Subject: Transfer cart for our overhaul halls

We overhaul presses, generators and large gearboxes, and build our own handling equipment for our halls and service sites. We need a battery-powered, trackless transfer cart that carries 10 t between bays. Today each move ties up a crane. We will build about 30 a year.

The loads wait on stands. Each has two cross bearers, 200 mm wide and 2,450 mm apart between centres, with their undersides 800 mm above the floor. The stand's legs leave 2.6 m clear. The cart must drive in lengthwise, pick up the load by itself and raise it at least 30 mm off the stand. The load's centre of gravity lies within 50 mm of the middle, both ways.

It must travel lengthwise and crosswise and turn on the spot, on set routes by itself and elsewhere under hand control. We want at least 20 m/min with the full load. The gangways allow a cart 5 m long. The floors are level concrete with steps of up to 6 mm at the joints, and there is dust and dripping oil. Empty, it should weigh less than 5 t, so that a hall crane can shift it.

One charge must give four hours of work, and the battery must come out without lifting the cart. If a cart dies under load, we must be able to tow it away. It has to meet ISO 3691-4 for driverless trucks.

This is a middle-priced machine: cost counts, but a blocked gangway costs us more. We cut, fold, weld, machine, paint and assemble in house. For castings, forgings, gears, mouldings, extrusions, heat treatment, plating, springs, hydraulics and electronics we have regular suppliers.

---

**What 10 t on two bearers asks**

I allow 4 t for the cart, so 14 t rolls.

- **Lift.** With the load 50 mm off centre both ways, one plate carries 52%, or 51 kN. With lifting points 740 mm apart on each plate, the worst one carries 29 kN.
- **Rolling.** At 2.5% resistance, 14 t needs 3.4 kN.
- **Steps.** A 350 mm wheel needs 0.27 of its load to climb 6 mm. Crosswise, half the cart can climb almost at once: 69 kN x 0.27 + 3.4 = 22 kN. This sizes the traction.
- **Height.** The top must pass under 800 mm, then rise well past it after the suspension has sunk.

**Layout**

| Choice | Alternative | Why it loses | Chosen |
|---|---|---|---|
| Travel both ways | Mecanum wheels | 14 t would meet each joint on small rollers | Steered wheels |
| Driven stations | All eight | Eight more traction motors and four more steering motors; four stations already give 22.9 kN | Four drives at the ends, four castors inside |
| Wheels per station | One, 200 wide | About 600 N m of scrub when steered on the spot | Two, 100 wide: about 260 N m |
| Floor contact | Rigid frame | A 6 mm step unloads other wheels | Eight sprung, rocking stations |
| Pick-up | One lifting deck | It must bridge 2,450 mm between bearers | Two plates, each spanning 740 mm |

The plates sit at y ±1,225, under the bearers. Drives stand at ±1,750 and castors at ±675, so each plate lies between two pairs of stations.

**Wheel stations that follow the floor**

Twin wheels, 390 mm apart, hang on a rocker with a 40 mm pin. Four 45 mm rods slide in sleeves welded through a turning tray, each inside a coil spring. A station gives 626 N/mm, so 10 t sinks the cart 98,100 / (8 x 626) = 20 mm out of 30. The off-centre load takes another 2 mm at the worst corner, leaving about 8 mm for a 6 mm step.

The drives' springs are fitted 10.5 mm short of their free length and the castors' 2 mm. The empty cart therefore keeps five sixths of its sprung weight on the wheels that pull.

M24 screws of class 12.9 hold the rods' feet. In a laden emergency stop M20 would have an estimated margin of only a fifth before the feet open; M24 open at 1.2 x 353 / 245 = 1.7 times the stop's load. The rods stand 124 mm apart along the axle, which keeps the screw heads 2 mm off the rocker's end plates at full tilt. Only 5 mm is left between the heads and the cheeks, so the cheeks are bevelled and welded from outside.

**Traction**

Each driven wheel has a 4.8 N m, 3,000 rpm servo motor. Spur gears of 24, 40 and 96 teeth and a 33:1 hub reducer make 132:1.

- Torque: 4.8 x 132 = 634 N m before losses; I rate it at 500. Eight wheels give 8 x 500 / 0.175 = 22.9 kN, and twice that at peak.
- The reducer is rated at 1,200 N m, above the 1,000 N m peak.
- Speed: 3,000 / 132 x π x 0.35 = 25 m/min.

Two 225 mm motors do not fit end to end between the wheels. The spur gears carry each motor 200 mm off the axle, so they lie one above the other beside the rocker.

**Steering**

The twin wheels roll round the swivel axis in opposite directions, so the steering motor overcomes only tyre scrub: 0.6 x 22 kN x 80 mm / 4, about 260 N m. A 160 N m gearmotor through 30:155 teeth gives 827 N m before losses, rated 780, at about 50°/s. The four-point slewing ring carries the station's load and tilting moment.

The range is ±120° from lengthwise. Crosswise needs 90° and a turn on the spot 65°. The tyres swing about 32 mm past the skirt, hence the arches.

**Lifting**

Each plate stands on two 63 mm cylinders. At 100 bar one gives 31 kN against 29 kN plus its share of the plate, and the power pack's 120 bar leaves something for friction in the guides. A four-way flow divider keeps them level, and the controller bleeds any that leads by 2 mm.

A 25 mm plate welded to a 20 mm frame carries 51 kN at mid-span with 118 MPa. Two 80 mm posts keep the plate from tipping when a bearer sits on its edge. Lowered, the frame rests on the deck directly above two cross members.

**Frame and making**

Two 150 x 6 box beams run the length, through twelve notched 8 mm cross members. Taking 29 kN between drive and castor, a beam sees 7.8 kN m, or 51 MPa.

At 30 carts a year, flat plate, folded sheet and sawn section need no tooling. Only the wheels, at 480 tyres a year, repay a pattern and a mould. Seats for rings, cylinders and bushes are cut after welding, because welding moves them.

| Pieces | Material | Process |
|---|---|---|
| Main beams, rocker beams | S355 box | Sawn, holes cut |
| Cross members, gussets, deck, load plates | S355 plate | Laser-cut |
| Pads, trays, carriers, cheeks | S355 plate | Laser-cut, milled after welding |
| Skirts, ends, pans, doors | S235 sheet | Laser-cut, folded |
| Suspension rods, guide posts | Hardened shafting | Turned, ground, hard-chromed |
| Gears | 16MnCr5 | Hobbed, case-hardened |
| Gear cases | Aluminium 6061-T6 | Milled |
| Wheel cores | Ductile iron | Sand-cast, turned |
| Tyres | Polyurethane rubber | Moulded onto the cores |

Motors, reducers, slewing rings, bearings, bushes, cylinders, power pack, battery, slides, sensors and control gear are bought.

**Power, cables and hoses**

The battery is 48 V, 300 Ah: 14.4 kWh. Four pans between the cross members hold the electrics under gasketed hatches, away from dripping oil. The 48 V trunk leads and the data lines run in separate steel conduits.

Each traction cable passes through the main beam and down the steering axis, where it twists rather than bends. Hoses run in twin clamps under the cross members.

A lidar at each end navigates. A safety scanner and a stop button stand at each corner. A radio receiver and a pendant socket serve hand control.

**Assembly and service**

1. Weld the frame, machine its seats, add the skin and paint.
2. Fit the sensors, lamps and buttons, then the steering gearmotors. Build each wheel station on the bench, lift it in from below and bolt it from above.
3. Fit cylinders, posts and plates, then the wired panels, the power pack, cables and hoses.
4. Fit the battery on its drawer, prove the stop circuit and close the hatches.

A station comes out downward with the cart on its four jack feet. The drawer runs out 1,020 mm, which brings the battery clear of the skirt for a hoist.

**Against the brief**

- **10 t, 50 mm off centre:** cylinders, plates and beams carry it by the sums above. Not yet shown for the cross members, which are notched for the beams and loaded by stations up to 320 mm outside them: they must be calculated before release, and thickened if too weak; overload test to follow.
- **Under 800 mm:** met, 760 mm.
- **30 mm off the stand:** met on one slab. 760 + 100 stroke - 22 sink = 838 mm, so 38 mm. With the stand 6 mm higher across a joint, 32 mm is left; if tyre squash and bending come to more than 2 mm, the cylinders need a longer stroke. That sum is still to be done.
- **2.6 m between legs:** met as drawn, 2,310 mm with the door keys in; to be checked with the scanners further out.
- **5 m long:** met, 4,508 mm over the corner lamps.
- **Lengthwise, crosswise, on the spot:** met, 120° of steering against 90° and 65°.
- **Set routes and hand control:** equipment fitted; to be tested, as is picking up by itself, where a bearer has 25 mm to spare each way on its plate.
- **20 m/min:** met, 25 m/min at rated motor speed.
- **6 mm steps:** to be tested. At a steady speed the suspension has about 2 mm to spare at the worst corner, which braking on a joint can use up. I have to calculate that extra sink, and give the suspension more travel if it exceeds 2 mm. Crosswise climbing uses nearly all the rated torque.
- **Under 5 t:** 4 t, an estimate until one is weighed.
- **Four hours:** not shown. At an assumed 3 kW average a new battery run flat gives 14.4 / 3 = 4.8 h, but four hours take 83% of its charge. The real duty, ageing and reserve have to be settled, and a larger battery chosen if they need it.
- **Battery out without lifting the cart:** met, its plug ends 13 mm outside the skirt.
- **Towing:** missed for a cart that dies with its wheels turned, as nothing steers them without the 48 V supply. With the wheels lengthwise it has two rear lugs, and a 24 V pack on the pendant socket releases the brakes; to be tested. Each steering gearmotor needs a hand drive that can be reached with a load on the cart; the way in to it has to be worked out.
- **Dust and oil:** wipers, seals and gaskets fitted; to be tested.
- **ISO 3691-4:** missed as drawn, as anyone in the shaded wedges beside the body goes unseen; to be tested once the scanners stand further out.
- **30 a year:** met with the processes above.
- **Middle price:** not costed; bought parts and shop hours must be priced before release.

The weak spots are my trade-offs. The scanners sit inside the corners, so the body shades a wedge along each face, about 0.8 m deep at the doors. There is no bumper, so the scanner fields must close a ring round those wedges. Anyone already inside that ring goes unseen, so the four scanners must stand further out, each with a view along both its faces; how far they may do so between the stand's legs has to be worked out. The traction cables twist about 160° a metre each way, and need a life test.

I have yet to draw the changes to scanning and towing into the model that follows. Both hold up its release.

design.py (build123d, millimetres) builds the pieces and their assembly, and ends with product, the parts list, where each made piece names the folder of its shop programs. Its other words: bodies: what moves as one, the first standing still; joins: how the copies of a body hold; joints: a tree, each at 0 in the pose drawn; stops: copies that meet at the end of a range; couples: gears, screws, belts and cables; rolls: how it runs on the floor; springs: their two ends; cables: drawn only; order: each copy with the way it comes from, and how far; show: about six seconds of the product at work; along: threaded on before the wire is fixed; carries: the load of its use; yearly: how many are made in a year; spec: the ratings, loads, sizes and flows of such a product; drives: what moves each axis; tools: tool points with their payload. Part 1 of 4:

FILE: design.py
"""Heavy-duty trackless transfer cart, 10 t: four steered twin-wheel drives, four twin castors, two lifting load plates."""

from functools import cache
from math import acos, asin, atan2, cos, degrees, dist, hypot, pi, radians, sin, sqrt, tan

from build123d import *


# Body: x across, y along, z up
LENGTH, WIDTH, CORNER = 4500, 2200, 150
END, SIDE = LENGTH / 2, WIDTH / 2
SKIRT_LOW, SKIRT_TOP, SKIN_T, SKIN_R = 50, 700, 4, 5
FRAME_TOP, DECK_T, DECK_INSET, SEAM = 705, 10, 3, 1
DECK_TOP = FRAME_TOP + DECK_T
DRIVE_X, DRIVE_Y, CASTOR_Y, LIFT_Y = 835, 1750, 675, 1225
ARCH_W, ARCH_TOP_W, ARCH_SHOULDER, ARCH_TOP, ARCH_FOOT_R = 500, 270, 295, 405, 15
SLOT_LOW, SLOT_TOP, SLOT_DEPTH, SLOT_POST = 490, 600, 130, 30
VENTS, VENT_X, VENT_Z, VENT_PITCH, VENT_W, VENT_H = 25, 545, 646, 13.5, 6, 36
DISPLAY_W, DISPLAY_H, DISPLAY_Z = 120, 108, 404
LIDAR_D, LIDAR_Y, PEDESTAL_H, PEDESTAL_FOOT = 150, 2165, 20, (146, 10)
LIDAR_SCREW_R, LIDAR_CABLE_D = 40, 30
CLIP_X, CLIP_Z = 665, 546
POCKET, POCKET_LEG, POCKET_TOP, SHELF_CORNER, SHELF_TOP = 178, 58, 160, 50, 90
POCKET_CLIP, POCKET_CLIP_Z = 28, 125
SCANNER_W, SCANNER_H, SCANNER_IN = 62, 41, 50
SCANNER_SCREWS = 44
LAMP_W, LAMP_H, LAMP_T, LAMP_Z, LAMP_SCREWS, LED_PITCH = 200, 80, 12, 650, (184, 66), 17.5
STOP_Z, RECESS_MOUTH, RECESS_FLOOR, RECESS_T = 392, 106, 66, 2
RECESS_DEPTH = (RECESS_MOUTH - RECESS_FLOOR) / 2
GRILLE_BARS, GRILLE_PITCH, GRILLE_W, GRILLE_H, GRILLE_Z = 10, 11, 5.5, 55, 230
SOUNDER_SCREWS, SOUNDER_Z, SOUNDER_PLATE = 70, 172, (96, 30, 2)
DOOR_W, DOOR_H, DOOR_Z, DOOR_PROUD, DOOR_T, DOOR_LAP = 520, 428, 316, 25, 2, 10
DOOR_HINGE_Z, DOOR_HINGE_OUT, DOOR_HINGE_OFF, DOOR_SWING = (180, 470), 19, 8, 176
LOCK_Z, LOCK_D, PULL_Z, PULL_W, PULL_H = 495, 19, 152, 130, 64
FLAP_W, FLAP_H, FLAP_Y, FLAP_Z, FLAP_HINGES, FLAP_HINGE_OUT, KNUCKLE = 180, 140, -1190, 295, 70, 3.5, 12
PLATE_L, PLATE_W, PLATE_T, PLATE_FRAME_T = 1250, 250, 25, 20
PLATE_SCREW, PLATE_SCREW_X, PLATE_SCREW_Y = 12, 530, 90
PLATE_LOW = DECK_TOP + PLATE_FRAME_T

# Frame
BEAM, BEAM_WALL, BEAM_X, BEAM_R = 150, 6, 515, 12
NOTCH_PLAY, NOTCH_R, CONDUIT_PLAY = 1.5, 8, 1  # room for the tolerances of EN 10219 sections
BEAM_LOW = FRAME_TOP - BEAM
MEMBER_T, STATION_HALF, LIFT_HALF = 8, 150, 110
BELLY_LOW, BELLY_X, BELLY_END = 415, 465, (595, 500)
WAY_D, CONDUIT_AT, CABLE_WAY = 60, (70, 650), (300, 600)
CONDUIT_WALL, CONDUIT_PAST = 2, 12
MEMBER_WAY_D, CONDUIT_HOLE_Z = WAY_D + CONDUIT_PLAY, CONDUIT_AT[1] + CONDUIT_PLAY / 2  # a conduit lies on the bottom of its holes
TUNNEL_W, TUNNEL_LOW, TRAY_T, TRAY_R = 510, 52, 3, 4
RUNNER_W, RUNNER_H, RUNNER_Y, RUNNER_THREAD, RUNNER_DRILLED, HOSE_WAY = 25, 50, 180, 18, 24, (200, 320)
RUNNER_TOP = TUNNEL_LOW + TRAY_T + RUNNER_H
PAN_X, PAN_LOW, DRAIN_X, DRAIN_D = 458, 420, 430, 20
BAR_X, BAR_W, BAR_T = 400, 30, 10
PANEL_L, PANEL_W, PANEL_T, PANEL_SCREW_Y = 840, 264, 6, 120
PANEL_LOW = PAN_LOW + TRAY_T + BAR_T
HATCH_L, END_HATCH_W, HATCH_SCREW_IN, HATCH_SCREW, HATCH_EYE, HATCH_EYE_X = 2000, 460, 50, 6, 10, 750
LEDGE_W, LEDGE_T, GASKET_T, GASKET_ROOM = 12, 8, 6, 4
LEDGE_TOP = FRAME_TOP - GASKET_ROOM
BOSS_W, BOSS_H, BOSS_THREAD = 50, 60, 24
BRACKET_W, BRACKET_H, BRACKET_DEPTH, BRACKET_T, SOCKET_D, SOCKET_SCREWS = 260, 134, 70, 5, 60, 64
CATCH_X, CATCH_IN, CATCH_SCREWS, CATCH_STROKE = 60, 28, 26, 4
DISPLAY_SCREWS, DISPLAY_FRAME_T, SLOT_WALL = 150, 8, (460, 640)
STAY_X, STAY_T, STAY_LAP, JACK_FOOT = (700, 960), 8, 40, (80, 80, 10)
GUSSET_X, GUSSET_NOTCH, CASTOR_GUSSET_W = (545, 685), 42, 70
TOW_T, TOW_D, TOW_AT, TOW_R, TOW_ROOT, TOW_WINDOW = 15, 30, (2195, 415), 45, (2000, 690), (170, 120)  # for a 6.5 t bow shackle
TOW_X = BEAM_X - (BEAM + TOW_T) / 2
KEY_X, RESET_X = 830, 690  # on the rear end
HOSE_D, HOSE_PITCH, HOSE_CLAMP, WELD_PLATE, WELD_NUT = 14, 29, (53, 30, 27, 3), (55, 30, 5), (14, 8)  # DIN 3015-3 size 2
HOSE_Z = BELLY_LOW - WELD_PLATE[2] - HOSE_CLAMP[2] / 2
SADDLE_H, SOCKET_SADDLES, ENCODER_SADDLE = 27, [(820, 565), (560, 515), (380, 515)], (245, 450)
STUD_FLANGE = (7.5, 1)  # ISO 13918 PT M6
RECESS_FLANGE = 14
BATTERY_X, BATTERY, PACK_X, PACK = -590, (900, 430, 380), 800, (460, 420)
DIVIDER_X = 400

# Battery drawer
SLIDE_L, SLIDE_H, SLIDE_T, SLIDE_TRAVEL, SLIDE_FRONT, SLIDE_Z = 1400, 76, 19, 1020, -1090, 160
DRAWER_L, DRAWER_T, DRAWER_LOW, DRAWER_TOP, DRAWER_WINDOW = 970, 6, 110, 195, (330, 280)
SLIDE_SHIM = (35, 30, 3)
SLIDE_SLOT, BATTERY_SCREW, BATTERY_HOLE = (10, 6.6), 8, 10  # ISO 273 coarse in the battery's feet
BATTERY_FOOT, DOCK_X, DOCK_Z, DOCK, DOCK_SCREWS = (30, 6), -70, 190, (100, 50), (116, 50)
TUNNEL_IN, BATTERY_LOW = TUNNEL_W / 2 - TRAY_T, DRAWER_LOW + DRAWER_T
BATTERY_REAR, SLIDE_BACK = BATTERY_X + BATTERY[0] / 2, TUNNEL_IN - SLIDE_SHIM[2]

# Wheel stations: x is the way the wheels roll, y their axle
WHEEL_D, WHEEL_W, TRACK, CORE_D, TYRE_EDGE = 350, 100, 390, 294, 10
AXLE_Z = WHEEL_D / 2
TRAIL, CASTOR_X = 80, 765
RIM_ID, WEB_T, CAST_DRAFT, CAST_FILLET = 266, 16, 3, 6
ROCKER, ROCKER_WALL, ROCKER_R, ROCKER_HALF = 120, 8, 16, 92
AXLE_PLATE_T, MOTOR_PLATE_T, MOTOR_SEAT, END_PLATE_R = 15, 17, 2, 122
PIVOT_D, PIVOT_BOSS_D, PIVOT_BOSS_L, PIVOT_FLOAT = 40, 80, 140, 0.3
PIVOT_BUSH_D, PIVOT_BUSH_L, THRUST_D, THRUST_T = 50, 40, 65, 5
CHEEK_T, CHEEK_TOP_W, CHEEK_R, CHEEK_STEP, CHEEK_STEP_TOP = 25, 140, 45, 2, 35
CHEEK_X = PIVOT_BOSS_L / 2 + THRUST_T + PIVOT_FLOAT - CHEEK_STEP
KEEPER, KEEPER_BITE, KEEPER_SCREWS, PIN_PAST = (90, 25, 6), 5, 60, 16
CARRIER_LOW, CARRIER_T, CARRIER_L, CARRIER_W, ROD_SEAT = 305, 25, 240, 224, 5
ROD_GRID, ROD_D, ROD_SEAT_D, BUMP, DRIVE_DROOP, CASTOR_DROOP = (100, 124), 45, 45.1, 30, 10, 1
# A station gives 626 N a mm. The empty cart stands on its springs, with five sixths of its weight on the drives; 10 t sinks it 20.
SPRING_D, SPRING_WIRE, SPRING_COILS, SPRING_L, DRIVE_SPRING_FREE, CASTOR_SPRING_FREE = 94, 13, 3.5, 120, 130.5, 122
SLEEVE_D, SLEEVE_NECK_D, SLEEVE_BORE, SLEEVE_L, BUSH_D, BUSH_L = 63, 60, 48, 200, 50, 30
WIPER_D, WIPER_H, WIPER_SEAT, WASHER_D, WASHER_T = 55, 7, 9, 58, 8
BUSH_SEATS = (WIPER_SEAT + BUSH_L + 1, SLEEVE_L - BUSH_L - 1)
TURN_D, TURN_T, TURN_PILOT, TURN_WAY_D, LUG_W, LUG_R = 380, 25, 3, WAY_D - 2 * CONDUIT_WALL, 40, 232
CLAMP, CLAMP_X, CLAMP_SCREWS, CLAMP_TAP = (20, 54, 50), 110, 38, (6, 12)
MOTOR_CABLE_D, MOTOR_CABLE_PITCH = 18, 19
RING_H, RACE_H, RACE_D, RING_BORE, RING_SPIGOT, RING_INNER_PCD, RING_OUTER_PCD, RING_BOLTS = 50, 42, 310, 232, 244, 270, 348, 8
PAD_T, PAD_HALF, PAD_WING, PAD_REACH, SPOT_D, SPOT_DEPTH, TOOLING_D = 25, 165, 200, 300, 314, 4, 7
SPRING_LOW = CARRIER_LOW + CARRIER_T
SLEEVE_LOW = SPRING_LOW + BUMP
SLEEVE_TOP = SLEEVE_LOW + SLEEVE_L
TURN_LOW = SPRING_LOW + SPRING_L
RING_LOW = TURN_LOW + TURN_T - TURN_PILOT
PAD_LOW = RING_LOW + RING_H - SPOT_DEPTH
PAD_TOP = PAD_LOW + PAD_T
PLATE_OUT, AXLE_PLATE_OUT = ROCKER_HALF + MOTOR_PLATE_T, ROCKER_HALF + AXLE_PLATE_T

# Steering
STEER_MODULE, RING_TEETH, STEER_TEETH, STEER_FACE, STEER_RANGE = 2.5, 155, 30, 36, 120
STEER_CENTRES = STEER_MODULE * (RING_TEETH + STEER_TEETH) / 2
STEER_PILOT, STEER_FLANGE, STEER_SCREWS, STEER_AXIS_H = 80, 120, 96, 95
POST_R, POST_ANGLE, POST_D, POST_SPIGOT, LIMIT_R, LIMIT_ANGLE = 222, 43.5, 40, (30, 20), 212, 53
GUARD_W, GUARD_H, GUARD_T, GUARD_FRONT, GUARD_BACK, GUARD_SCREWS = 94, 68, 2, 32, 48, 130

# Traction: z runs outward along the axle
MODULE, PINION_TEETH, IDLER_TEETH, GEAR_TEETH, GEAR_FACE, GEAR_GAP, BACKLASH = 2, 24, 40, 96, 18, 2, 0.1
IDLER_AT = MODULE * (GEAR_TEETH + IDLER_TEETH) / 2
MOTOR_AT = IDLER_AT + MODULE * (IDLER_TEETH + PINION_TEETH) / 2
NOSE_ANGLE, NOSE_R, CASE_R, CASE_T, CASE_DEPTH, CASE_ROOM = 20, 55, 119, 32, 22, 3
CASE_PCD, NOSE_SCREW_R, NOSE_SCREW_ANGLE, DOWEL_D = 220, 48, 50, 8
OIL_PLUG_D, OIL_PLUG_L, FILLER_ANGLE, LEVEL_ANGLE = 10, 8, 60, 30  # DIN 906 M10 x 1
MOTOR_W, MOTOR_L, MOTOR_PILOT, MOTOR_SCREWS, MOTOR_WAY_D, MOTOR_FLANGE_T = 110, 225, 85, 92, 56, 12  # 110 frame servo
MOTOR_SEAL, SEAL_GROOVE, MOTOR_TAP, NOSE_TAP = (92, 3), (4, 2.3), (8, 10, 12), (6, 9.5, 11)  # O-ring and its groove; thread, its depth, drilled depth
MOTOR_SHAFT, MOTOR_KEY, GEAR_SHAFT, GEAR_KEY = 19, (6, 12.3), 25, (8, 15.8)  # DIN 6885 keys
IDLER_BEARING, WHEEL_BEARING = (20, 47, 14), (50, 90, 20)  # 6204 and 6210
HUB_RATIO, HUB_PILOT, HUB_FLANGE_T, DRUM_D, DRUM_FLANGE_D, WHEEL_PCD, WHEEL_BOLTS = 33, 80, 14, 150, 196, 174, 8
HUB_D, HUB_L, HUB_BORE, AXLE_ROOT_D = 112, 80, 80, 70
CASE_OUT = PLATE_OUT + CASE_T
GEAR_LOW = PLATE_OUT + GEAR_GAP

# Lift
LIFT_STROKE, CYLINDER_X, GUIDE_X, SEAT_X, SEAT_LOW, SEAT_T = 100, 370, 220, (135, 435), 600, 25
BARREL_D, CYLINDER_BORE, CYLINDER_ROD, CYLINDER_FLANGE, CYLINDER_SCREWS = 80, 63, 45, 120, 90
BALL_D, BALL_SINK, BALL_SOCKET = 44, 28, (64, 204, 18)
GUIDE_D, GUIDE_L, GUIDE_PIN_IN, GUIDE_PIN_Z, FORK_Y, FORK_LUG = 80, 415, 39.5, 675, 41.5, (90, 80, 20)
GUIDE_BOSS_D, GUIDE_NECK_D, GUIDE_BOSS_BORE, GUIDE_BOSS_L, GUIDE_BOSS_LOW = 110, 106, 83, 230, 400
POST_BUSH_D, POST_BUSH_L, POST_WIPER_D, LIFT_WINDOW = 85, 40, 90, (160, 435, 210)
POST_BUSH_SEATS = (POST_BUSH_L + 1, GUIDE_BOSS_L - WIPER_H - POST_BUSH_L - 1)
SEAT_TOP = SEAT_LOW + SEAT_T

# Fits
PRESS, RUN, LEAD, PIN_PLAY, PILOT_DEPTH, WELD_PLAY = 0.07, 0.08, 0.5, 0.05, 4, 0.4
ROD_TAPS, AXLE_TAP = ((24, 46), (12, 22)), (16, 36)  # thread and depth
CLEAR = {3: 3.4, 4: 4.5, 5: 5.5, 6: 6.6, 8: 9, 10: 11, 12: 13.5, 16: 17.5, 24: 26}  # ISO 273 medium
PITCH = {3: 0.5, 4: 0.7, 5: 0.8, 6: 1, 8: 1.25, 10: 1.5, 12: 1.75, 16: 2, 20: 2.5, 24: 3}

# Electrical units on the panels: size, and places about the panel's middle
EAR, EAR_T, PLUG_H = 14, 3, 12
UNITS = {
    "Servo drive": ((90, 150, 45), [(x, 35) for x in (-330, -230, -130, 130, 230, 330)]),
    "Distribution block": ((120, 50, 45), [(0, 90)]),
    "Terminal strip": ((600, 24, 40), [(0, -105)]),
    "Main fuse": ((110, 40, 40), [(-320, 60)]),
    "Fuse block": ((200, 50, 45), [(-265, -65)]),
    "Contactor": ((80, 60, 80), [(-190, 60), (-70, 60)]),
    "Precharge unit": ((80, 50, 35), [(-95, -70)]),
    "Charge contactor": ((80, 50, 60), [(0, -65)]),
    "Supply relay": ((80, 50, 60), [(95, -65)]),
    "Converter": ((200, 90, 50), [(250, -65)]),
    "PLC": ((150, 100, 75), [(-290, 40)]),
    "Safety controller": ((110, 100, 75), [(-140, 40)]),
    "Navigation computer": ((180, 130, 55), [(40, 40)]),
    "Ethernet switch": ((80, 100, 60), [(200, 40)]),
    "Radio receiver": ((90, 80, 40), [(320, 40)]),
    "Circuit protector": ((320, 36, 60), [(-180, -60)]),
    "Brake supply": ((200, 36, 45), [(220, -60)]),
}
DRIVE_UNITS = ("Servo drive", "Distribution block", "Terminal strip")
POWER_UNITS = ("Main fuse", "Fuse block", "Contactor", "Precharge unit", "Charge contactor", "Supply relay", "Converter")
CONTROL_UNITS = ("PLC", "Safety controller", "Navigation computer", "Ethernet switch", "Radio receiver", "Terminal strip", "Circuit protector", "Brake supply")
BUSBAR, BUSBAR_AT, BUSBAR_FEET, BUSBAR_LUGS, BUSBAR_PITCH, INSULATOR_H = (260, 25, 6), [(190, 100), (190, 40)], 230, 5, 40, 30
COVER, COVER_H, COVER_WAY_D = (280, 110, 2), 20, 16
BOARD, BOARD_AT, BOARD_SCREWS, SPACER_H = (110, 70, 1.6), (0, -20), (100, 60), 10
BOARD_INLET, BOARD_OUTLETS, BOARD_PLUG_Y = -20, (-36, -12, 12, 36), 28


def polar(r, angle):
    return r * cos(radians(angle)), r * sin(radians(angle))


def circle_of(pcd, count, start=0.0):
    return [polar(pcd / 2, start + k * 360 / count) for k in range(count)]


def grid(dx, dy, x=0.0, y=0.0):
    return [(x + i * dx / 2, y + j * dy / 2) for i in ((-1, 1) if dx else (0,)) for j in ((-1, 1) if dy else (0,))]


def row(count, pitch, x=0.0, y=0.0):
    return [(x + (k - (count - 1) / 2) * pitch, y) for k in range(count)]


def mirrored(points):
    """The right half of an outline, and its left half after it."""
    return [*points, *[(-p[0], *p[1:]) for p in reversed(points)]]


def on_nose(points):
    """From the gear case's frame to that of the motor plate."""
    return [polar(hypot(*p), degrees(atan2(p[1], p[0])) + NOSE_ANGLE) for p in points]


MEMBER_YS = sorted(s * y + k * half for s in (-1, 1) for k in (-1, 1) for y, half in ((DRIVE_Y, STATION_HALF), (LIFT_Y, LIFT_HALF), (CASTOR_Y, STATION_HALF)))
END_HATCH_Y = DRIVE_Y - STATION_HALF + END_HATCH_W / 2
HATCHES = [(s * y, w) for y, w in ((END_HATCH_Y, END_HATCH_W), (CASTOR_Y, 2 * STATION_HALF)) for s in (-1, 1)]
BAYS = (-DRIVE_Y, -CASTOR_Y, CASTOR_Y, DRIVE_Y)
BOSSES = grid(2 * BEAM_X + BEAM + BOSS_W, 2 * (CASTOR_Y + STATION_HALF) + MEMBER_T + BOSS_W)
BEAM_WAYS = grid(2 * DRIVE_Y, 0, 0, CONDUIT_HOLE_Z - BEAM_LOW - BEAM / 2)
RODS = grid(*ROD_GRID)
PAD_TOOLING, TRAY_TOOLING, CARRIER_TOOLING, SEAT_TOOLING = grid(280, 250), circle_of(250, 4), grid(0, 170), grid(240, 160, sum(SEAT_X) / 2)  # hold the plates on the mill
INNER_BOLTS, OUTER_BOLTS = (circle_of(pcd, RING_BOLTS, 180 / RING_BOLTS) for pcd in (RING_INNER_PCD, RING_OUTER_PCD))
POSTS = [polar(POST_R, -90 + s * POST_ANGLE) for s in (-1, 1)]
LIMITS = [polar(LIMIT_R, -90 + s * LIMIT_ANGLE) for s in (-1, 1)]
STEER_BOLTS = grid(STEER_SCREWS, STEER_SCREWS, 0, -STEER_CENTRES)
GUARD_BOLTS = grid(GUARD_SCREWS, 0, 0, -STEER_CENTRES)
CATCH_BOLTS = grid(CATCH_SCREWS, 0, CATCH_X, -CATCH_IN)
CASE_BOLTS = circle_of(CASE_PCD, 6, 30)
NOSE_BOLTS = [(MOTOR_AT + x, y) for x, y in (polar(NOSE_SCREW_R, s * NOSE_SCREW_ANGLE) for s in (-1, 1))]
CASE_DOWEL = (-CASE_PCD / 2, 0)
MOTOR_PLACE = polar(MOTOR_AT, NOSE_ANGLE)
MOTOR_BOLTS = grid(MOTOR_SCREWS, MOTOR_SCREWS, *MOTOR_PLACE)
CASE_ROOMS = [(x, MODULE * (teeth + 2) / 2 + CASE_ROOM) for x, teeth in ((0, GEAR_TEETH), (IDLER_AT, IDLER_TEETH), (MOTOR_AT, PINION_TEETH))]
CYLINDER_BOLTS = grid(CYLINDER_SCREWS, CYLINDER_SCREWS, CYLINDER_X)
BALL_BOLTS, PLATE_BOLTS = (grid(2 * x, 2 * PLATE_SCREW_Y) for x in (CYLINDER_X, PLATE_SCREW_X))
CLAMP_BOLTS = grid(0, CLAMP_SCREWS, CLAMP_X)
CABLE_ZS = [z for _, z in grid(0, MOTOR_CABLE_PITCH, 0, CLAMP[2] / 2)]
OIL_PORTS = [Plane((*polar(CASE_R, a), CASE_DEPTH / 2), (0, 0, 1), (*polar(1, a), 0)) for a in (FILLER_ANGLE, FILLER_ANGLE + 180, *(180 - NOSE_ANGLE + s * LEVEL_ANGLE for s in (-1, 1)))]
BUSBAR_BOLTS = [p for at in BUSBAR_AT for p in grid(BUSBAR_FEET, 0, *at)]
LUG_BOLTS = [p for at in BUSBAR_AT for p in row(BUSBAR_LUGS, BUSBAR_PITCH, *at)]
LIDAR_BOLTS = circle_of(2 * LIDAR_SCREW_R, 3, -90)
KEEPER_Z = PIVOT_D / 2 - KEEPER_BITE + KEEPER[1] / 2
BATTERY_BOLTS = grid(BATTERY[0] + BATTERY_FOOT[0], 2 * RUNNER_Y)
SLIDE_WALL_XS, SLIDE_DRAWER_XS = [x for x, _ in row(6, 250, SLIDE_FRONT + SLIDE_L / 2)], [x for x, _ in row(5, 220, BATTERY_X)]
RUNNER_TAPS = [DOCK_X + 35, DIVIDER_X, PACK_X - PACK[0] / 2 + 20, PACK_X + PACK[0] / 2 - 20]
HOSE_CLAMP_YS = (CASTOR_Y - STATION_HALF, CASTOR_Y + STATION_HALF, LIFT_Y - LIFT_HALF)
HOSE_CLAMP_XS = {-1: (130, -120, -CYLINDER_X), 1: (230, 230, CYLINDER_X)}  # to the left and the right cylinders
WELD_GAP = SKIN_T * tan(radians(22.5))  # the inner edges of two plates meet; the vee outside is welded and ground
CHAMFER_W = CORNER * sqrt(2)
LOW = (Align.CENTER, Align.CENTER, Align.MIN)


# Sketches and features that many pieces share


def outline(points):
    """A closed outline; a third number rounds that corner."""
    with BuildSketch() as sketch:
        area = sum(a[0] * b[1] - b[0] * a[1] for a, b in zip(points, [*points[1:], points[0]]))
        Polygon(*[p[:2] for p in (points if area > 0 else points[::-1])], align=None)
        for x, y, r in (p for p in points if len(p) > 2):
            fillet(sketch.vertices().sort_by_distance((x, y, 0))[0], r)
    return sketch.sketch


def half_section(points):
    """Half the section of a round piece as (diameter, z); a third number chamfers that corner, or rounds it if negative."""
    spots, corners = [Vector(p[0] / 2, p[1]) for p in points], []
    for k, (p, spot) in enumerate(zip(points, spots)):
        if len(p) > 2 and p[2] > 0:
            corners += [tuple(spot + (other - spot).normalized() * p[2])[:2] for other in (spots[k - 1], spots[(k + 1) % len(spots)])]
        else:
            corners.append((spot.X, spot.Y, *[-r for r in p[2:]]))
    return Plane.XZ * outline(corners)


def bent_strip(path, t, r):
    """The edge of a sheet that is folded along path: its metal lies to the left, and r is the inside radius."""
    ways = [(Vector(b) - Vector(a)).normalized() for a, b in zip(path, path[1:])]
    near, far = [], []
    for k, p in enumerate(path):
        before, after = ways[max(k - 1, 0)], ways[min(k, len(ways) - 1)]
        across = Vector(-before.Y - after.Y, before.X + after.X) * (t / (1 + before.dot(after)))
        radii = [(), ()] if k in (0, len(ways)) else [(r + t,), (r,)][:: 1 if before.cross(after).Z > 0 else -1]
        near.append((*p, *radii[0]))
        far.append((p[0] + across.X, p[1] + across.Y, *radii[1]))
    return outline(near + far[::-1])


@cache
def gear_outline(module, teeth):
    """Involute teeth of 20 degrees, the first on +x."""
    pitch, involute = module * teeth / 2, lambda a: tan(a) - a
    base, tip, root = pitch * cos(radians(20)), pitch + module, pitch - 1.25 * module
    half = lambda r: degrees((pi * module / 2 - BACKLASH) / (2 * pitch) + involute(radians(20)) - involute(acos(min(base / r, 1))))
    foot, edges = max(base, root), []
    flank = (foot, (foot + tip) / 2, tip)
    for k in range(teeth):
        at = lambda r, side, k=k: polar(r, k * 360 / teeth + side * half(r))
        edges += [Edge.make_three_point_arc(*[at(r, side) for r in flank]) for side in (-1, 1)]
        edges += [Edge.make_line(at(tip, -1), at(tip, 1)), Edge.make_line(at(root, 1), at(root, -1, k + 1))]
        edges += [Edge.make_line(at(root, side), at(foot, side)) for side in (-1, 1) if foot > root]
    return Face(Wire.combine(edges)[0])


def round_bar(d, z0, z1, at=((0, 0),), plane=Plane.XY, mode=Mode.ADD):
    with Locations([plane * Pos(x, y, z0) for x, y in at]):
        Cylinder(d / 2, z1 - z0, align=LOW, mode=mode)


def holes(d, z0, z1, at=((0, 0),), plane=Plane.XY):
    round_bar(d, z0, z1, at, plane, Mode.SUBTRACT)


def blocks(w, h, z0, z1, at=((0, 0),), plane=Plane.XY, mode=Mode.ADD):
    with Locations([plane * Pos(x, y, z0) for x, y in at]):
        Box(w, h, z1 - z0, align=LOW, mode=mode)


def windows(w, h, z0, z1, at=((0, 0),), plane=Plane.XY):
    blocks(w, h, z0, z1, at, plane, Mode.SUBTRACT)


def slots(length, w, z0, z1, at, plane=Plane.XY):
    with BuildSketch(plane.offset(z0)) as outline:
        with Locations(at):
            SlotOverall(length, w)
    extrude(outline.sketch, z1 - z0, mode=Mode.SUBTRACT)


def countersinks(d, mouth, z, at=((0, 0),), plane=Plane.XY):
    """A 90 degree cone from the diameter mouth at z down to the hole d."""
    with Locations([plane * Pos(x, y, z - (mouth - d) / 2) for x, y in at]):
        Cone(d / 2, mouth / 2, (mouth - d) / 2, align=LOW, mode=Mode.SUBTRACT)


def seats(d, z0, z1, at=((0, 0),)):
    """Bored holes with a lead-in at z1."""
    holes(d, z0, z1, at)
    countersinks(d, d + 2 * LEAD, z1, at)


def sunk_holes(screw, t, at):
    """Holes through a plate for ISO 10642 screws."""
    holes(CLEAR[screw], 0, t, at)
    countersinks(CLEAR[screw], 2.24 * screw, t, at)


def blind_tap(thread, depth, z, s):
    """A thread on the axis from the face at z, toward +z or -z as s says, with the drilled hole under it."""
    drill, floor = round(thread - PITCH[thread] + 0.01, 1), depth + 2 * PITCH[thread]
    section = [(0, 0), (thread, 0), (thread, depth), (drill, depth), (drill, floor), (0, floor + drill / 2 * tan(radians(20)))]
    revolve(half_section([(d, z + s * deep) for d, deep in section]), Axis.Z, mode=Mode.SUBTRACT)


def blind_taps(thread, depth, drilled, at, plane):
    """Threads from the plane along its z, in flat-bottomed holes."""
    holes(thread, 0, depth, at, plane)
    holes(round(thread - PITCH[thread] + 0.01, 1), 0, drilled, at, plane)


def keyed_bore(d, key, face):
    """A bore with lead-ins and its DIN 6885 keyway."""
    revolve(half_section([(0, 0), (d + 2 * LEAD, 0), (d, LEAD), (d, face - LEAD), (d + 2 * LEAD, face), (0, face)]), Axis.Z, mode=Mode.SUBTRACT)
    windows(key[1], key[0], 0, face, [(key[1] / 2, 0)])


def keyed_stub(d, key, z0, z1):
    """The h6 end of a bought shaft; its key is drawn as part of it"""
    round_bar(d - 0.02, z0, z1)
    blocks(key[1] - 0.3, key[0] - 0.02, z0 + 1, z1 - 1, [((key[1] - 0.3) / 2, 0)])


def corner_frame(sx, sy):
    """At a corner of the body, with x and y along its two faces."""
    return Location((sx * SIDE, sy * END, 0), (0, 0, {(-1, -1): 0, (1, -1): 90, (1, 1): 180, (-1, 1): 270}[sx, sy]))


def chamfer_face(sx, sy):
    """On the outside of a corner's chamfer: x along it, y up, z outward."""
    return Plane(corner_frame(sx, sy) * Location((CORNER / 2, CORNER / 2, 0), (0, 0, -45)) * Rot(90, 0, 0))


END_FACE = Plane((0, -END, 0), (1, 0, 0), (0, -1, 0))
SLOT_FACE = END_FACE.offset(-SLOT_DEPTH)
SIDE_FACE = Plane((-SIDE, 0, 0), (0, -1, 0), (-1, 0, 0))
POCKET_FACES = [Plane((POCKET_CLIP, POCKET, POCKET_CLIP_Z), (1, 0, 0), (0, -1, 0)), Plane((POCKET, POCKET_CLIP, POCKET_CLIP_Z), (0, 1, 0), (-1, 0, 0))]
SCANNER_PLACE = Location((SCANNER_IN, SCANNER_IN, 0), (0, 0, -45))
SCANNER_BOLTS = [tuple((SCANNER_PLACE * Pos(x, y)).position)[:2] for x, y in grid(SCANNER_SCREWS, 0)]


# Welded frame


def box_section(size, wall, r):
    with BuildSketch() as section:
        RectangleRounded(size, size, r)
        RectangleRounded(size - 2 * wall, size - 2 * wall, r - wall, mode=Mode.SUBTRACT)
    return section.sketch


def make_main_beam():
    with BuildPart() as part:
        extrude(Plane.XZ * box_section(BEAM, BEAM_WALL, BEAM_R), END - SLOT_DEPTH - SKIN_T, both=True)
        holes(HATCH_SCREW, 0, BEAM / 2, [p for y, w in HATCHES for p in grid(0, w - 2 * HATCH_SCREW_IN, 0, y)])
        holes(MEMBER_WAY_D, -BEAM, BEAM, BEAM_WAYS, Plane.YZ)
    return part.part


def make_cross_member():
    half, notch = SIDE - SKIN_T, BEAM / 2 + NOTCH_PLAY
    with BuildPart() as part:
        extrude(outline(mirrored([(BELLY_X, BELLY_LOW), BELLY_END, (BELLY_END[0], PAD_TOP, 4), (half, PAD_TOP), (half, FRAME_TOP), (BEAM_X + notch, FRAME_TOP),
                                  (BEAM_X + notch, BEAM_LOW, NOTCH_R), (BEAM_X - notch, BEAM_LOW, NOTCH_R), (BEAM_X - notch, FRAME_TOP)])), MEMBER_T)
        holes(MEMBER_WAY_D, 0, MEMBER_T, grid(2 * CONDUIT_AT[0], 0, 0, CONDUIT_HOLE_Z) + grid(2 * CABLE_WAY[0], 0, 0, CABLE_WAY[1]))
    return part.part


def ring_seat():
    """The pad's pilot and bolt holes for the inner race; z points down, from the pad's top."""
    holes(SPOT_D, PAD_T - SPOT_DEPTH, PAD_T)
    seats(RING_SPIGOT, 0, PAD_T - SPOT_DEPTH)
    holes(TOOLING_D, 0, PAD_T, PAD_TOOLING)
    holes(CLEAR[10], 0, PAD_T, INNER_BOLTS)


def make_drive_pad():
    with BuildPart() as part:
        extrude(outline(mirrored([(STEER_FLANGE / 2 + 10, -PAD_REACH, 10), (PAD_WING, -PAD_HALF, 10), (PAD_WING, -85, 10), (PAD_HALF, -50, 15), (PAD_HALF, PAD_HALF, 10)])), PAD_T)
        ring_seat()
        holes(STEER_PILOT, 0, PAD_T, [(0, -STEER_CENTRES)])
        holes(8, 0, PAD_T, STEER_BOLTS + GUARD_BOLTS)
        holes(12, 0, PAD_T, LIMITS)
        holes(POST_SPIGOT[0] + WELD_PLAY, 0, PAD_T, POSTS)
    return part.part


def make_pad_gusset():
    """Lies on a drive pad and under the main beam, from web to web, and takes the lengthwise drive and brake force to the beam; its notch clears a limit switch."""
    (x0, x1), half = GUSSET_X, STATION_HALF - MEMBER_T / 2
    with BuildPart() as part:
        extrude(outline([(x0, -half), (x1, -half), (x1, half - GUSSET_NOTCH, 6), (x1 - GUSSET_NOTCH, half - GUSSET_NOTCH, 15), (x1 - GUSSET_NOTCH, half), (x0, half)]), BEAM_LOW - PAD_TOP)
    return part.part


def make_castor_gusset():
    """Lies on a castor pad's inner edge and under the main beam, from web to web, and takes the side force of the swivelling castor to the beam; fillet-welded above and below."""
    with BuildPart() as part:
        blocks(CASTOR_GUSSET_W, 2 * STATION_HALF - MEMBER_T, 0, BEAM_LOW - PAD_TOP, [(GUSSET_X[0] + CASTOR_GUSSET_W / 2, 0)])
    return part.part


def make_tow_lug():
    """Welded flat on the side of a main beam; it reaches under the slot wall, and the rear panel's ledge steadies its eye."""
    (y, z), (root, top), wall, ledge, notch = TOW_AT, TOW_ROOT, END - SLOT_DEPTH - SKIN_T, SLOT_LOW - SKIN_T, SLOT_WALL[0] - 2
    with BuildPart() as part:
        extrude(outline([(root, top, 10), (root, SLOT_LOW, 30), (wall, z - TOW_R, 30), (y + TOW_R, z - TOW_R, TOW_R), (y + TOW_R, ledge),
                         (wall + 24, ledge), (wall + 24, notch - 10, 10), (wall, notch - 10, 10), (wall, top)]), TOW_T)
        holes(TOW_D, 0, TOW_T, [TOW_AT])
    return part.part


def make_castor_pad():
    with BuildPart() as part:
        with BuildSketch():
            RectangleRounded(2 * PAD_HALF, 2 * PAD_HALF, 10)
        extrude(amount=PAD_T)
        ring_seat()
    return part.part


def make_lift_seat():
    with BuildPart() as part:
        blocks(SEAT_X[1] - SEAT_X[0], 2 * LIFT_HALF - MEMBER_T, 0, SEAT_T, [(sum(SEAT_X) / 2, 0)])
        seats(BARREL_D, 0, SEAT_T, [(CYLINDER_X, 0)])
        holes(GUIDE_NECK_D + WELD_PLAY, 0, SEAT_T, [(GUIDE_X, 0)])
        holes(12, 0, SEAT_T, CYLINDER_BOLTS)
        holes(TOOLING_D, 0, SEAT_T, SEAT_TOOLING)
    return part.part


def make_guide_boss():
    shoulder, mouth, (low, high) = SEAT_LOW - GUIDE_BOSS_LOW, GUIDE_BOSS_L - WIPER_H, POST_BUSH_SEATS
    with BuildPart() as part:
        revolve(half_section([(POST_BUSH_D, 0, LEAD), (GUIDE_BOSS_D, 0, LEAD), (GUIDE_BOSS_D, shoulder), (GUIDE_NECK_D, shoulder), (GUIDE_NECK_D, GUIDE_BOSS_L, 1),
                              (POST_WIPER_D, GUIDE_BOSS_L, LEAD), (POST_WIPER_D, mouth), (POST_BUSH_D, mouth, LEAD),
                              (POST_BUSH_D, high), (GUIDE_BOSS_BORE, high), (GUIDE_BOSS_BORE, low), (POST_BUSH_D, low)]), Axis.Z)
    return part.part


def conduit(span):
    with BuildPart() as part:
        round_bar(WAY_D, -span / 2 - CONDUIT_PAST, span / 2 + CONDUIT_PAST)
        holes(WAY_D - 2 * CONDUIT_WALL, -span, span)
    return part.part


def make_long_conduit():
    return conduit(2 * (CASTOR_Y - STATION_HALF))


def make_short_conduit():
    return conduit(DRIVE_Y - CASTOR_Y - 2 * STATION_HALF)


def make_beam_conduit():
    """Leads the traction cables through a main beam, high above the steering teeth."""
    return conduit(BEAM)


def make_lifting_boss():
    with BuildPart() as part:
        blocks(BOSS_W, BOSS_W, 0, BOSS_H)
        holes(BOSS_THREAD, 0, BOSS_H)  # for an M24 hoist ring
    return part.part


def channel(half, low, top, t=TRAY_T, r=TRAY_R):
    return bent_strip([(-half, top), (-half, low), (half, low), (half, top)], t, r)


def make_tunnel_half():
    """A wall of the battery tunnel and half its floor; two are welded along the middle."""
    with BuildPart() as part:
        extrude(Plane.YZ * bent_strip([(0, TUNNEL_LOW), (TUNNEL_W / 2, TUNNEL_LOW), (TUNNEL_W / 2, BEAM_LOW)], TRAY_T, TRAY_R), SIDE - SKIN_T, both=True)
        holes(WAY_D, -TUNNEL_W, TUNNEL_W, grid(2 * HOSE_WAY[0], 0, 0, HOSE_WAY[1]), Plane.XZ)
        first, *others = [grid(2 * x, 0, 0, SLIDE_Z) for x in SLIDE_WALL_XS]  # the first screw places the slide, the others find it in slots
        holes(CLEAR[6], -TUNNEL_W, TUNNEL_W, first, Plane.XZ)
        slots(*SLIDE_SLOT, -TUNNEL_W, TUNNEL_W, [p for pair in others for p in pair], Plane.XZ)
    return part.part


def make_runner():
    with BuildPart() as part:
        blocks(2 * (SIDE - SKIN_T), RUNNER_W, -RUNNER_H, 0)
        holes(8, -RUNNER_THREAD, 0, [(x, 0) for x in RUNNER_TAPS])
        holes(6.8, -RUNNER_DRILLED, 0, [(x, 0) for x in RUNNER_TAPS])
    return part.part


def make_pan():
    with BuildPart() as part:
        extrude(Plane.XZ * channel(PAN_X, PAN_LOW, BEAM_LOW), STATION_HALF - MEMBER_T / 2, both=True)
        holes(DRAIN_D, PAN_LOW, PAN_LOW + TRAY_T, [(DRAIN_X, 0)])
    return part.part


def make_panel_bar():
    with BuildPart() as part:
        blocks(BAR_W, PANEL_W, 0, BAR_T)
        holes(6, 0, BAR_T, grid(0, 2 * PANEL_SCREW_Y))
    return part.part


def bay_rim(t):
    """A frame that fits between the beams and the cross members of an electrical bay."""
    x, y = 2 * BEAM_X - BEAM, 2 * STATION_HALF - MEMBER_T
    with BuildPart() as part:
        with BuildSketch():
            RectangleRounded(x, y, 2)
            RectangleRounded(x - 2 * LEDGE_W, y - 2 * LEDGE_W, 3, mode=Mode.SUBTRACT)
        extrude(amount=t)
    return part.part


def make_seal_ledge():
    """Seal-welded all round; it carries the gasket of the hatch."""
    return bay_rim(LEDGE_T)


def make_hatch_gasket():
    """Drawn at its free thickness; the hatch squeezes it by a third."""
    return bay_rim(GASKET_T)


def make_deck():
    x, y = SIDE - DECK_INSET, END - DECK_INSET
    with BuildPart() as part:
        extrude(outline(mirrored([(x - CORNER, -y), (x, CORNER - y), (x, y - CORNER), (x - CORNER, y)])), DECK_T)
        for at, w in HATCHES:
            windows(HATCH_L + 2 * SEAM, w + 2 * SEAM, 0, DECK_T, [(0, at)])
        with BuildSketch():
            with Locations(grid(sum(LIFT_WINDOW[:2]), 2 * LIFT_Y)):
                RectangleRounded(LIFT_WINDOW[1] - LIFT_WINDOW[0], LIFT_WINDOW[2], 15)
        extrude(amount=DECK_T, mode=Mode.SUBTRACT)
        holes(BOSS_THREAD + 6, 0, DECK_T, BOSSES)
    return part.part


def hatch(w):
    with BuildPart() as part:
        with BuildSketch():
            RectangleRounded(HATCH_L, w, 2)
        extrude(amount=DECK_T)
        sunk_holes(HATCH_SCREW, DECK_T, grid(2 * BEAM_X, w - 2 * HATCH_SCREW_IN))
        holes(HATCH_EYE, 0, DECK_T, grid(2 * HATCH_EYE_X, 0))  # for two M10 eye bolts, to lift it off
    return part.part


def make_end_hatch():
    return hatch(END_HATCH_W)


def make_middle_hatch():
    return hatch(2 * STATION_HALF)


# Skin


def make_side_skirt():
    tip, through = CORNER - WELD_GAP / sqrt(2), (-SKIN_T - 1, 1)
    with BuildPart() as part:
        extrude(Pos(Z=SKIRT_LOW) * bent_strip([(tip - SIDE, END - CORNER + tip), (-SIDE, END - CORNER), (-SIDE, CORNER - END), (tip - SIDE, CORNER - END - tip)], SKIN_T, SKIN_R), SKIRT_TOP - SKIRT_LOW)
        windows(2 * POCKET, 2 * POCKET, SKIRT_LOW, POCKET_TOP, grid(0, LENGTH, -SIDE))
        foot = ARCH_W / 2 + 2 * ARCH_FOOT_R
        arch = outline(mirrored([(foot, 0), (foot, SKIRT_LOW), (ARCH_W / 2, SKIRT_LOW, ARCH_FOOT_R), (ARCH_W / 2, ARCH_SHOULDER), (ARCH_TOP_W / 2, ARCH_TOP)]))
        extrude([SIDE_FACE * Pos(s * y, 0) * arch.face() for y in (DRIVE_Y, CASTOR_Y) for s in (-1, 1)], -SKIN_T, mode=Mode.SUBTRACT)
        windows(DOOR_W - 2 * DOOR_LAP, DOOR_H - DOOR_LAP - DOOR_T, *through, [(0, DOOR_Z - (DOOR_LAP - DOOR_T) / 2)], SIDE_FACE)
        windows(FLAP_W + 2 * SEAM, FLAP_H + 2 * SEAM, *through, [(-FLAP_Y, FLAP_Z)], SIDE_FACE)
        for sy in (-1, 1):
            face = chamfer_face(-1, sy)
            windows(CHAMFER_W, SLOT_TOP - SLOT_LOW, *through, [(-sy * SLOT_POST, (SLOT_LOW + SLOT_TOP) / 2)], face)
            windows(RECESS_MOUTH - 2, RECESS_MOUTH - 2, *through, [(0, STOP_Z)], face)
            windows(GRILLE_W, GRILLE_H, *through, row(GRILLE_BARS, GRILLE_PITCH, 0, GRILLE_Z), face)
            holes(CLEAR[5], *through, grid(SOUNDER_SCREWS, 0, 0, SOUNDER_Z), face)
            holes(4, *through, grid(*LAMP_SCREWS, 0, LAMP_Z), face)
            holes(16, *through, [(0, LAMP_Z)], face)  # lamp lead
    return part.part


def end_sheet(path):
    """A sheet across the end with one lip folded into the slot, trimmed to fit between the corner chamfers."""
    half, fold, back = SIDE - CORNER - WELD_GAP, SKIN_R + SKIN_T, SIDE - CORNER - SKIN_T * sqrt(2)
    with BuildPart() as part:
        extrude(Plane.YZ * bent_strip(path, SKIN_T, SKIN_R), SIDE, both=True)
        extrude(outline(mirrored([(half, -END), (half, fold - END), (back + fold, fold - END), (back + SLOT_DEPTH, SLOT_DEPTH - END)])), SKIRT_TOP, mode=Mode.INTERSECT)
    return part.part


def make_end_panel():
    with BuildPart() as part:
        add(end_sheet([(SLOT_DEPTH - END, SLOT_LOW), (-END, SLOT_LOW), (-END, SKIRT_LOW)]))
        windows(2 * POCKET, 2 * POCKET, SKIRT_LOW, SHELF_TOP, grid(WIDTH, 0, 0, -END))
        windows(DISPLAY_W, DISPLAY_H, -SKIN_T, 0, [(0, DISPLAY_Z)], END_FACE)
        holes(CLEAR[5], SLOT_LOW - SKIN_T, SLOT_LOW, [(x, y - LIDAR_Y) for x, y in LIDAR_BOLTS])
        holes(LIDAR_CABLE_D, SLOT_LOW - SKIN_T, SLOT_LOW, [(0, -LIDAR_Y)])
    return part.part


def make_rear_panel():
    """The end panel, with windows for the tow lugs, the key switch and the reset button"""
    with BuildPart() as part:
        add(make_end_panel())
        with BuildSketch(END_FACE):
            with Locations(grid(2 * TOW_X, 0, 0, TOW_AT[1] - 10)):
                RectangleRounded(*TOW_WINDOW, 15)
        extrude(amount=-SKIN_T, mode=Mode.SUBTRACT)
        windows(RECESS_MOUTH - 2, RECESS_MOUTH - 2, -SKIN_T, 0, [(x, STOP_Z) for x in (KEY_X, RESET_X)], END_FACE)
    return part.part


def make_end_band():
    with BuildPart() as part:
        add(end_sheet([(-END, SKIRT_TOP), (-END, SLOT_TOP), (SLOT_DEPTH - END, SLOT_TOP)]))
        windows(VENT_W, VENT_H, -SKIN_T, 0, [p for s in (-1, 1) for p in row(VENTS, VENT_PITCH, s * VENT_X, VENT_Z)], END_FACE)
    return part.part


def make_slot_wall():
    with BuildPart() as part:
        blocks(2 * (SIDE - CORNER - SKIN_T * sqrt(2) + SLOT_DEPTH), SLOT_WALL[1] - SLOT_WALL[0], 0, SKIN_T, [(0, sum(SLOT_WALL) / 2)])
        windows(LIDAR_D - 18, SLOT_TOP - SLOT_LOW, 0, SKIN_T, [(0, (SLOT_LOW + SLOT_TOP) / 2)])
        holes(CLEAR[6], 0, SKIN_T, grid(2 * CLIP_X, 0, 0, CLIP_Z))
    return part.part


def make_display_frame():
    with BuildPart() as part:
        with BuildSketch():
            RectangleRounded(DISPLAY_SCREWS + 20, DISPLAY_H + 24, 5)
            Rectangle(DISPLAY_W, DISPLAY_H, mode=Mode.SUBTRACT)
        extrude(amount=DISPLAY_FRAME_T)
        holes(5, 0, DISPLAY_FRAME_T, grid(DISPLAY_SCREWS, 0))
    return part.part


def make_skirt_stay():
    """Ties the foot of the skirt to a cross member, and takes a jack under it."""
    low, top = SKIRT_LOW + JACK_FOOT[2], PAD_TOP + STAY_LAP
    with BuildPart() as part:
        extrude(outline([(STAY_X[0], top), (STAY_X[0], PAD_TOP - STAY_LAP), (STAY_X[1], low), (SIDE - SKIN_T, low), (SIDE - SKIN_T, top)]), STAY_T)
    return part.part


def make_jack_foot():
    with BuildPart() as part:
        with BuildSketch():
            RectangleRounded(*JACK_FOOT[:2], 5)
        extrude(amount=JACK_FOOT[2])
    return part.part


def make_shelf_rim():
    with BuildPart() as part:
        extrude(Pos(Z=SKIRT_LOW) * bent_strip([(0, POCKET), (0, SHELF_CORNER), (SHELF_CORNER, 0), (POCKET, 0)], SKIN_T, SKIN_R), SHELF_TOP - SKIRT_LOW)
    return part.part


def make_shelf():
    nose, back, leg = SHELF_CORNER + WELD_GAP, POCKET + 3 * SKIN_T, POCKET_LEG + 2 * SKIN_T
    with BuildPart() as part:
        extrude(outline([(SKIN_T, nose, SKIN_R), (nose, SKIN_T, SKIN_R), (back, SKIN_T), (back, leg), (leg, back), (SKIN_T, back)]), SKIN_T)
        holes(CLEAR[4], 0, SKIN_T, SCANNER_BOLTS)
    return part.part

def make_pocket_wall():
    with BuildPart() as part:
        extrude(Pos(Z=SKIRT_LOW + SKIN_T) * bent_strip([(SKIN_T, POCKET), (POCKET_LEG, POCKET), (POCKET, POCKET_LEG), (POCKET, SKIN_T)], SKIN_T, SKIN_R), POCKET_TOP - SKIRT_LOW - SKIN_T)
        for face in POCKET_FACES:
            holes(4, -SKIN_T, 0, plane=face)
    return part.part


def make_button_recess():
    """A floor with four sloping, flanged sides, folded up and welded at the corners."""
    floor, mouth, fold = RECESS_FLOOR / 2, RECESS_MOUTH / 2, 2.5
    neck, wide, slope = floor - 2, mouth - fold - LEAD, (RECESS_DEPTH - fold) * sqrt(2)
    with BuildPart() as side:
        extrude(Plane.XZ * bent_strip([(floor + 1, 1), (floor, 0), (0, 0)], RECESS_T, RECESS_T), neck, both=True)
        extrude(Plane((floor, 0, 0), (1, 0, 1), (-1, 0, 1)) * outline([(sqrt(2), -neck), (slope, -wide), (slope, wide), (sqrt(2), neck)]), -RECESS_T)
        extrude(Plane.XZ * bent_strip([(mouth + RECESS_FLANGE, RECESS_DEPTH), (mouth, RECESS_DEPTH), (mouth - fold, RECESS_DEPTH - fold)], RECESS_T, RECESS_T), wide, both=True)
    with BuildPart() as part:
        with PolarLocations(0, 4):
            add(side.part)
        holes(22.5, -RECESS_T, 0)  # IEC 60947-5-1, 22 mm
    return part.part


def make_sounder_plate():
    w, h, t = SOUNDER_PLATE
    with BuildPart() as part:
        with BuildSketch():
            with Locations((0, h / 2 - 8)):
                RectangleRounded(w, h, 3)
        extrude(amount=t)
        holes(CLEAR[5], 0, t, grid(SOUNDER_SCREWS, 0))
    return part.part


def make_door():
    depth, fold = DOOR_PROUD - SEAM, 2 * DOOR_T
    with BuildPart() as part:
        for plane, half, along in ((Plane.XZ, DOOR_W / 2, DOOR_H / 2), (Plane.YZ, DOOR_H / 2, DOOR_W / 2)):
            extrude(plane * bent_strip([(half, -depth), (half, 0), (-half, 0), (-half, -depth)], DOOR_T, DOOR_T), along - fold - SEAM, both=True)
        holes(LOCK_D + 0.3, -DOOR_T, 0, [(0, LOCK_Z - DOOR_Z)])
        windows(PULL_W - 16, PULL_H - 16, -DOOR_T, 0, [(0, PULL_Z - DOOR_Z)])
    return part.part


def make_flap():
    with BuildPart() as part:
        with BuildSketch():
            RectangleRounded(FLAP_W, FLAP_H, 2)
        extrude(amount=SKIN_T)
        windows(KNUCKLE + SEAM, 8, 0, SKIN_T, grid(FLAP_HINGES, 0, (KNUCKLE + 1) / 2, FLAP_H / 2))
    return part.part


def make_socket_bracket():
    """Its flanges stand back behind the flap, which is pushed in to let the catch go."""
    with BuildPart() as part:
        extrude(Plane.YZ * channel(BRACKET_H / 2, -BRACKET_DEPTH, 0, BRACKET_T, BRACKET_T), BRACKET_W / 2, both=True)
        windows(FLAP_W + 2 * SEAM, BRACKET_H, -CATCH_STROKE, 0)
        holes(SOCKET_D, -BRACKET_DEPTH, 0)
        holes(5, -BRACKET_DEPTH, BRACKET_T - BRACKET_DEPTH, grid(SOCKET_SCREWS, SOCKET_SCREWS))
        holes(CLEAR[4], 0, BRACKET_H / 2, CATCH_BOLTS, Plane.XZ)
    return part.part


def make_lidar_pedestal():
    bore, (foot, step) = LIDAR_CABLE_D + 8, PEDESTAL_FOOT
    with BuildPart() as part:
        revolve(half_section([(bore, 0, LEAD), (foot, 0, LEAD), (foot, step), (LIDAR_D, step, LEAD), (LIDAR_D, PEDESTAL_H, 2), (bore, PEDESTAL_H, LEAD)]), Axis.Z)
        holes(CLEAR[5], 0, PEDESTAL_H, LIDAR_BOLTS)
    return part.part


# Battery drawer


def make_battery_drawer():
    half = SLIDE_BACK - SLIDE_T
    with BuildPart() as part:
        extrude(Plane.YZ * channel(half, DRAWER_LOW, DRAWER_TOP, DRAWER_T, DRAWER_T), DRAWER_L / 2, both=True)
        windows(*DRAWER_WINDOW, DRAWER_LOW, BATTERY_LOW, grid(BATTERY[0] / 2, 0))
        holes(BATTERY_SCREW, DRAWER_LOW, BATTERY_LOW, BATTERY_BOLTS)
        first, *others = [(x - BATTERY_X, SLIDE_Z) for x in SLIDE_DRAWER_XS]
        holes(CLEAR[6], -half, half, [first], Plane.XZ)
        slots(*SLIDE_SLOT, -half, half, others, Plane.XZ)
    return part.part


def make_dock_bracket():
    """Stands across the runners, and holds the socket that the battery slides into."""
    with BuildPart() as part:
        angle = bent_strip([(DOCK_X, DOCK_Z + DOCK[1]), (DOCK_X, RUNNER_TOP), (RUNNER_TAPS[0] + 20, RUNNER_TOP)], BRACKET_T, BRACKET_T)
        extrude(Plane.XZ * angle, RUNNER_Y + 20, both=True)
        windows(DOCK[0] + 2 * SEAM, DOCK[1] + 2 * SEAM, DOCK_X, DOCK_X + BRACKET_T, [(0, DOCK_Z)], Plane.YZ)
        holes(5, DOCK_X, DOCK_X + BRACKET_T, grid(*DOCK_SCREWS, 0, DOCK_Z), Plane.YZ)
        holes(CLEAR[8], RUNNER_TOP, RUNNER_TOP + BRACKET_T, grid(0, 2 * RUNNER_Y, RUNNER_TAPS[0]))
    return part.part


# Lift


def make_load_plate():
    with BuildPart() as part:
        with BuildSketch():
            RectangleRounded(PLATE_L, PLATE_W, 3)
        extrude(amount=PLATE_T)
        sunk_holes(PLATE_SCREW, PLATE_T, BALL_BOLTS + PLATE_BOLTS)
    return part.part


def make_load_frame():
    """Screwed flat to the load plate and welded to it all round, so that the two bend as one."""
    with BuildPart() as part:
        with BuildSketch():
            RectangleRounded(PLATE_L - 30, PLATE_W - 16, 5)
        extrude(amount=PLATE_FRAME_T)
        holes(CLEAR[PLATE_SCREW], 0, PLATE_FRAME_T, BALL_BOLTS)
        holes(PLATE_SCREW, 0, PLATE_FRAME_T, PLATE_BOLTS)
    return part.part


def make_fork_lug():
    """Two hold the pin of a guide post, and are welded on their outer sides; y points down from the pin."""
    (w, h, t), top = FORK_LUG, GUIDE_PIN_Z - DECK_TOP
    with BuildPart() as part:
        extrude(outline(mirrored([(w / 2, top), (w / 2, top + h, 8)])), t)
        seats(PIVOT_D, 0, t)
        holes(8, 0, t, grid(KEEPER_SCREWS, 0, 0, KEEPER_Z))
    return part.part


def make_guide_post():
    """Its pin keeps the plate from tipping over its long edge, and lets it follow two cylinders that are out of step; its top stops that at 0.7 degrees."""
    with BuildPart() as part:
        revolve(half_section([(0, 0), (GUIDE_D - RUN, 0, 2), (GUIDE_D - RUN, GUIDE_L, 1), (0, GUIDE_L)]), Axis.Z)
        holes(PIVOT_D, -GUIDE_D, GUIDE_D, [(0, GUIDE_L - GUIDE_PIN_IN)], Plane.XZ)
    return part.part


def make_post_pin():
    return keeper_pin(FORK_Y + FORK_LUG[2])


# Suspension and rocker, the same at all eight stations but for the rods and springs


def make_turning_tray():
    with BuildPart() as part:
        with BuildSketch() as plan:
            Circle(TURN_D / 2)
            with Locations((LUG_R / 2, 0)):
                RectangleRounded(LUG_R, LUG_W, 3)
        extrude(amount=TURN_T - TURN_PILOT)
        revolve(half_section([(0, 0), (RACE_D - 0.1, 0), (RACE_D - 0.1, TURN_T, LEAD), (0, TURN_T)]), Axis.Z)
        holes(TURN_WAY_D, 0, TURN_T)
        holes(SLEEVE_NECK_D + WELD_PLAY, 0, TURN_T, RODS)
        holes(CLEAR[10], 0, TURN_T, OUTER_BOLTS)
        holes(TOOLING_D, 0, TURN_T, TRAY_TOOLING)
    return part.part


def make_guide_sleeve():
    """Welded through the tray, inside its spring; its lower end is the bump stop."""
    shoulder, (low, high) = TURN_LOW - SLEEVE_LOW, BUSH_SEATS
    with BuildPart() as part:
        revolve(half_section([(WIPER_D, 0, LEAD), (SLEEVE_D, 0, LEAD), (SLEEVE_D, shoulder), (SLEEVE_NECK_D, shoulder), (SLEEVE_NECK_D, SLEEVE_L, LEAD),
                              (BUSH_D, SLEEVE_L, LEAD), (BUSH_D, high), (SLEEVE_BORE, high), (SLEEVE_BORE, low), (BUSH_D, low), (BUSH_D, WIPER_SEAT, LEAD), (WIPER_D, WIPER_SEAT)]), Axis.Z)
    return part.part


def suspension_rod(droop):
    """Its end washer meets the sleeve when the wheels have dropped by droop."""
    length = ROD_SEAT + BUMP + SLEEVE_L + droop
    with BuildPart() as part:
        revolve(half_section([(0, 0), (ROD_D - RUN, 0, LEAD), (ROD_D - RUN, length, 1), (0, length)]), Axis.Z)
        blind_tap(*ROD_TAPS[0], 0, 1)
        blind_tap(*ROD_TAPS[1], length, -1)
    return part.part


def make_guide_rod():
    return suspension_rod(DRIVE_DROOP)


def make_castor_rod():
    return suspension_rod(CASTOR_DROOP)


def make_spring():
    """A coil spring, drawn as the sleeve that its coils fill"""
    with BuildPart() as part:
        round_bar(SPRING_D, 0, SPRING_L)
        holes(SPRING_D - 2 * SPRING_WIRE, 0, SPRING_L)
    return part.part


def sleeve(bore, d, length):
    with BuildPart() as part:
        revolve(half_section([(bore, 0, LEAD), (d, 0, LEAD), (d, length, LEAD), (bore, length, LEAD)]), Axis.Z)
    return part.part


def make_end_washer():
    return sleeve(CLEAR[12], WASHER_D, WASHER_T)


def make_carrier_plate():
    with BuildPart() as part:
        with BuildSketch():
            RectangleRounded(CARRIER_L, CARRIER_W, 10)
        extrude(amount=CARRIER_T)
        seats(ROD_SEAT_D, CARRIER_T - ROD_SEAT, CARRIER_T, RODS)
        holes(CLEAR[24], 0, CARRIER_T, RODS)
        holes(CLAMP_TAP[0], CARRIER_T - CLAMP_TAP[1], CARRIER_T, CLAMP_BOLTS)
        holes(CLAMP_TAP[0] - 1, 0, CARRIER_T, CLAMP_BOLTS)
        holes(TOOLING_D, 0, CARRIER_T, CARRIER_TOOLING)
    return part.part


def make_cheek():
    top = CARRIER_LOW - AXLE_Z
    with BuildPart() as part:
        with BuildSketch():
            with BuildLine():
                nose = CenterArc((0, 0), CHEEK_R, -165, 150)
                Polyline(nose @ 1, (CHEEK_TOP_W / 2, top), (-CHEEK_TOP_W / 2, top), nose @ 0)
            make_face()
        extrude(amount=CHEEK_T)
        windows(CHEEK_TOP_W, CHEEK_R + CHEEK_STEP_TOP, 0, CHEEK_STEP, [(0, (CHEEK_STEP_TOP - CHEEK_R) / 2)])  # the thrust face, milled from the open side of the welded fork
        seats(PIVOT_D, 0, CHEEK_T)
        holes(8, 0, CHEEK_T, grid(KEEPER_SCREWS, 0, 0, KEEPER_Z))
    return part.part


PIN_SLOT = (PIN_PAST - KEEPER[2] - 0.3, PIN_PAST)
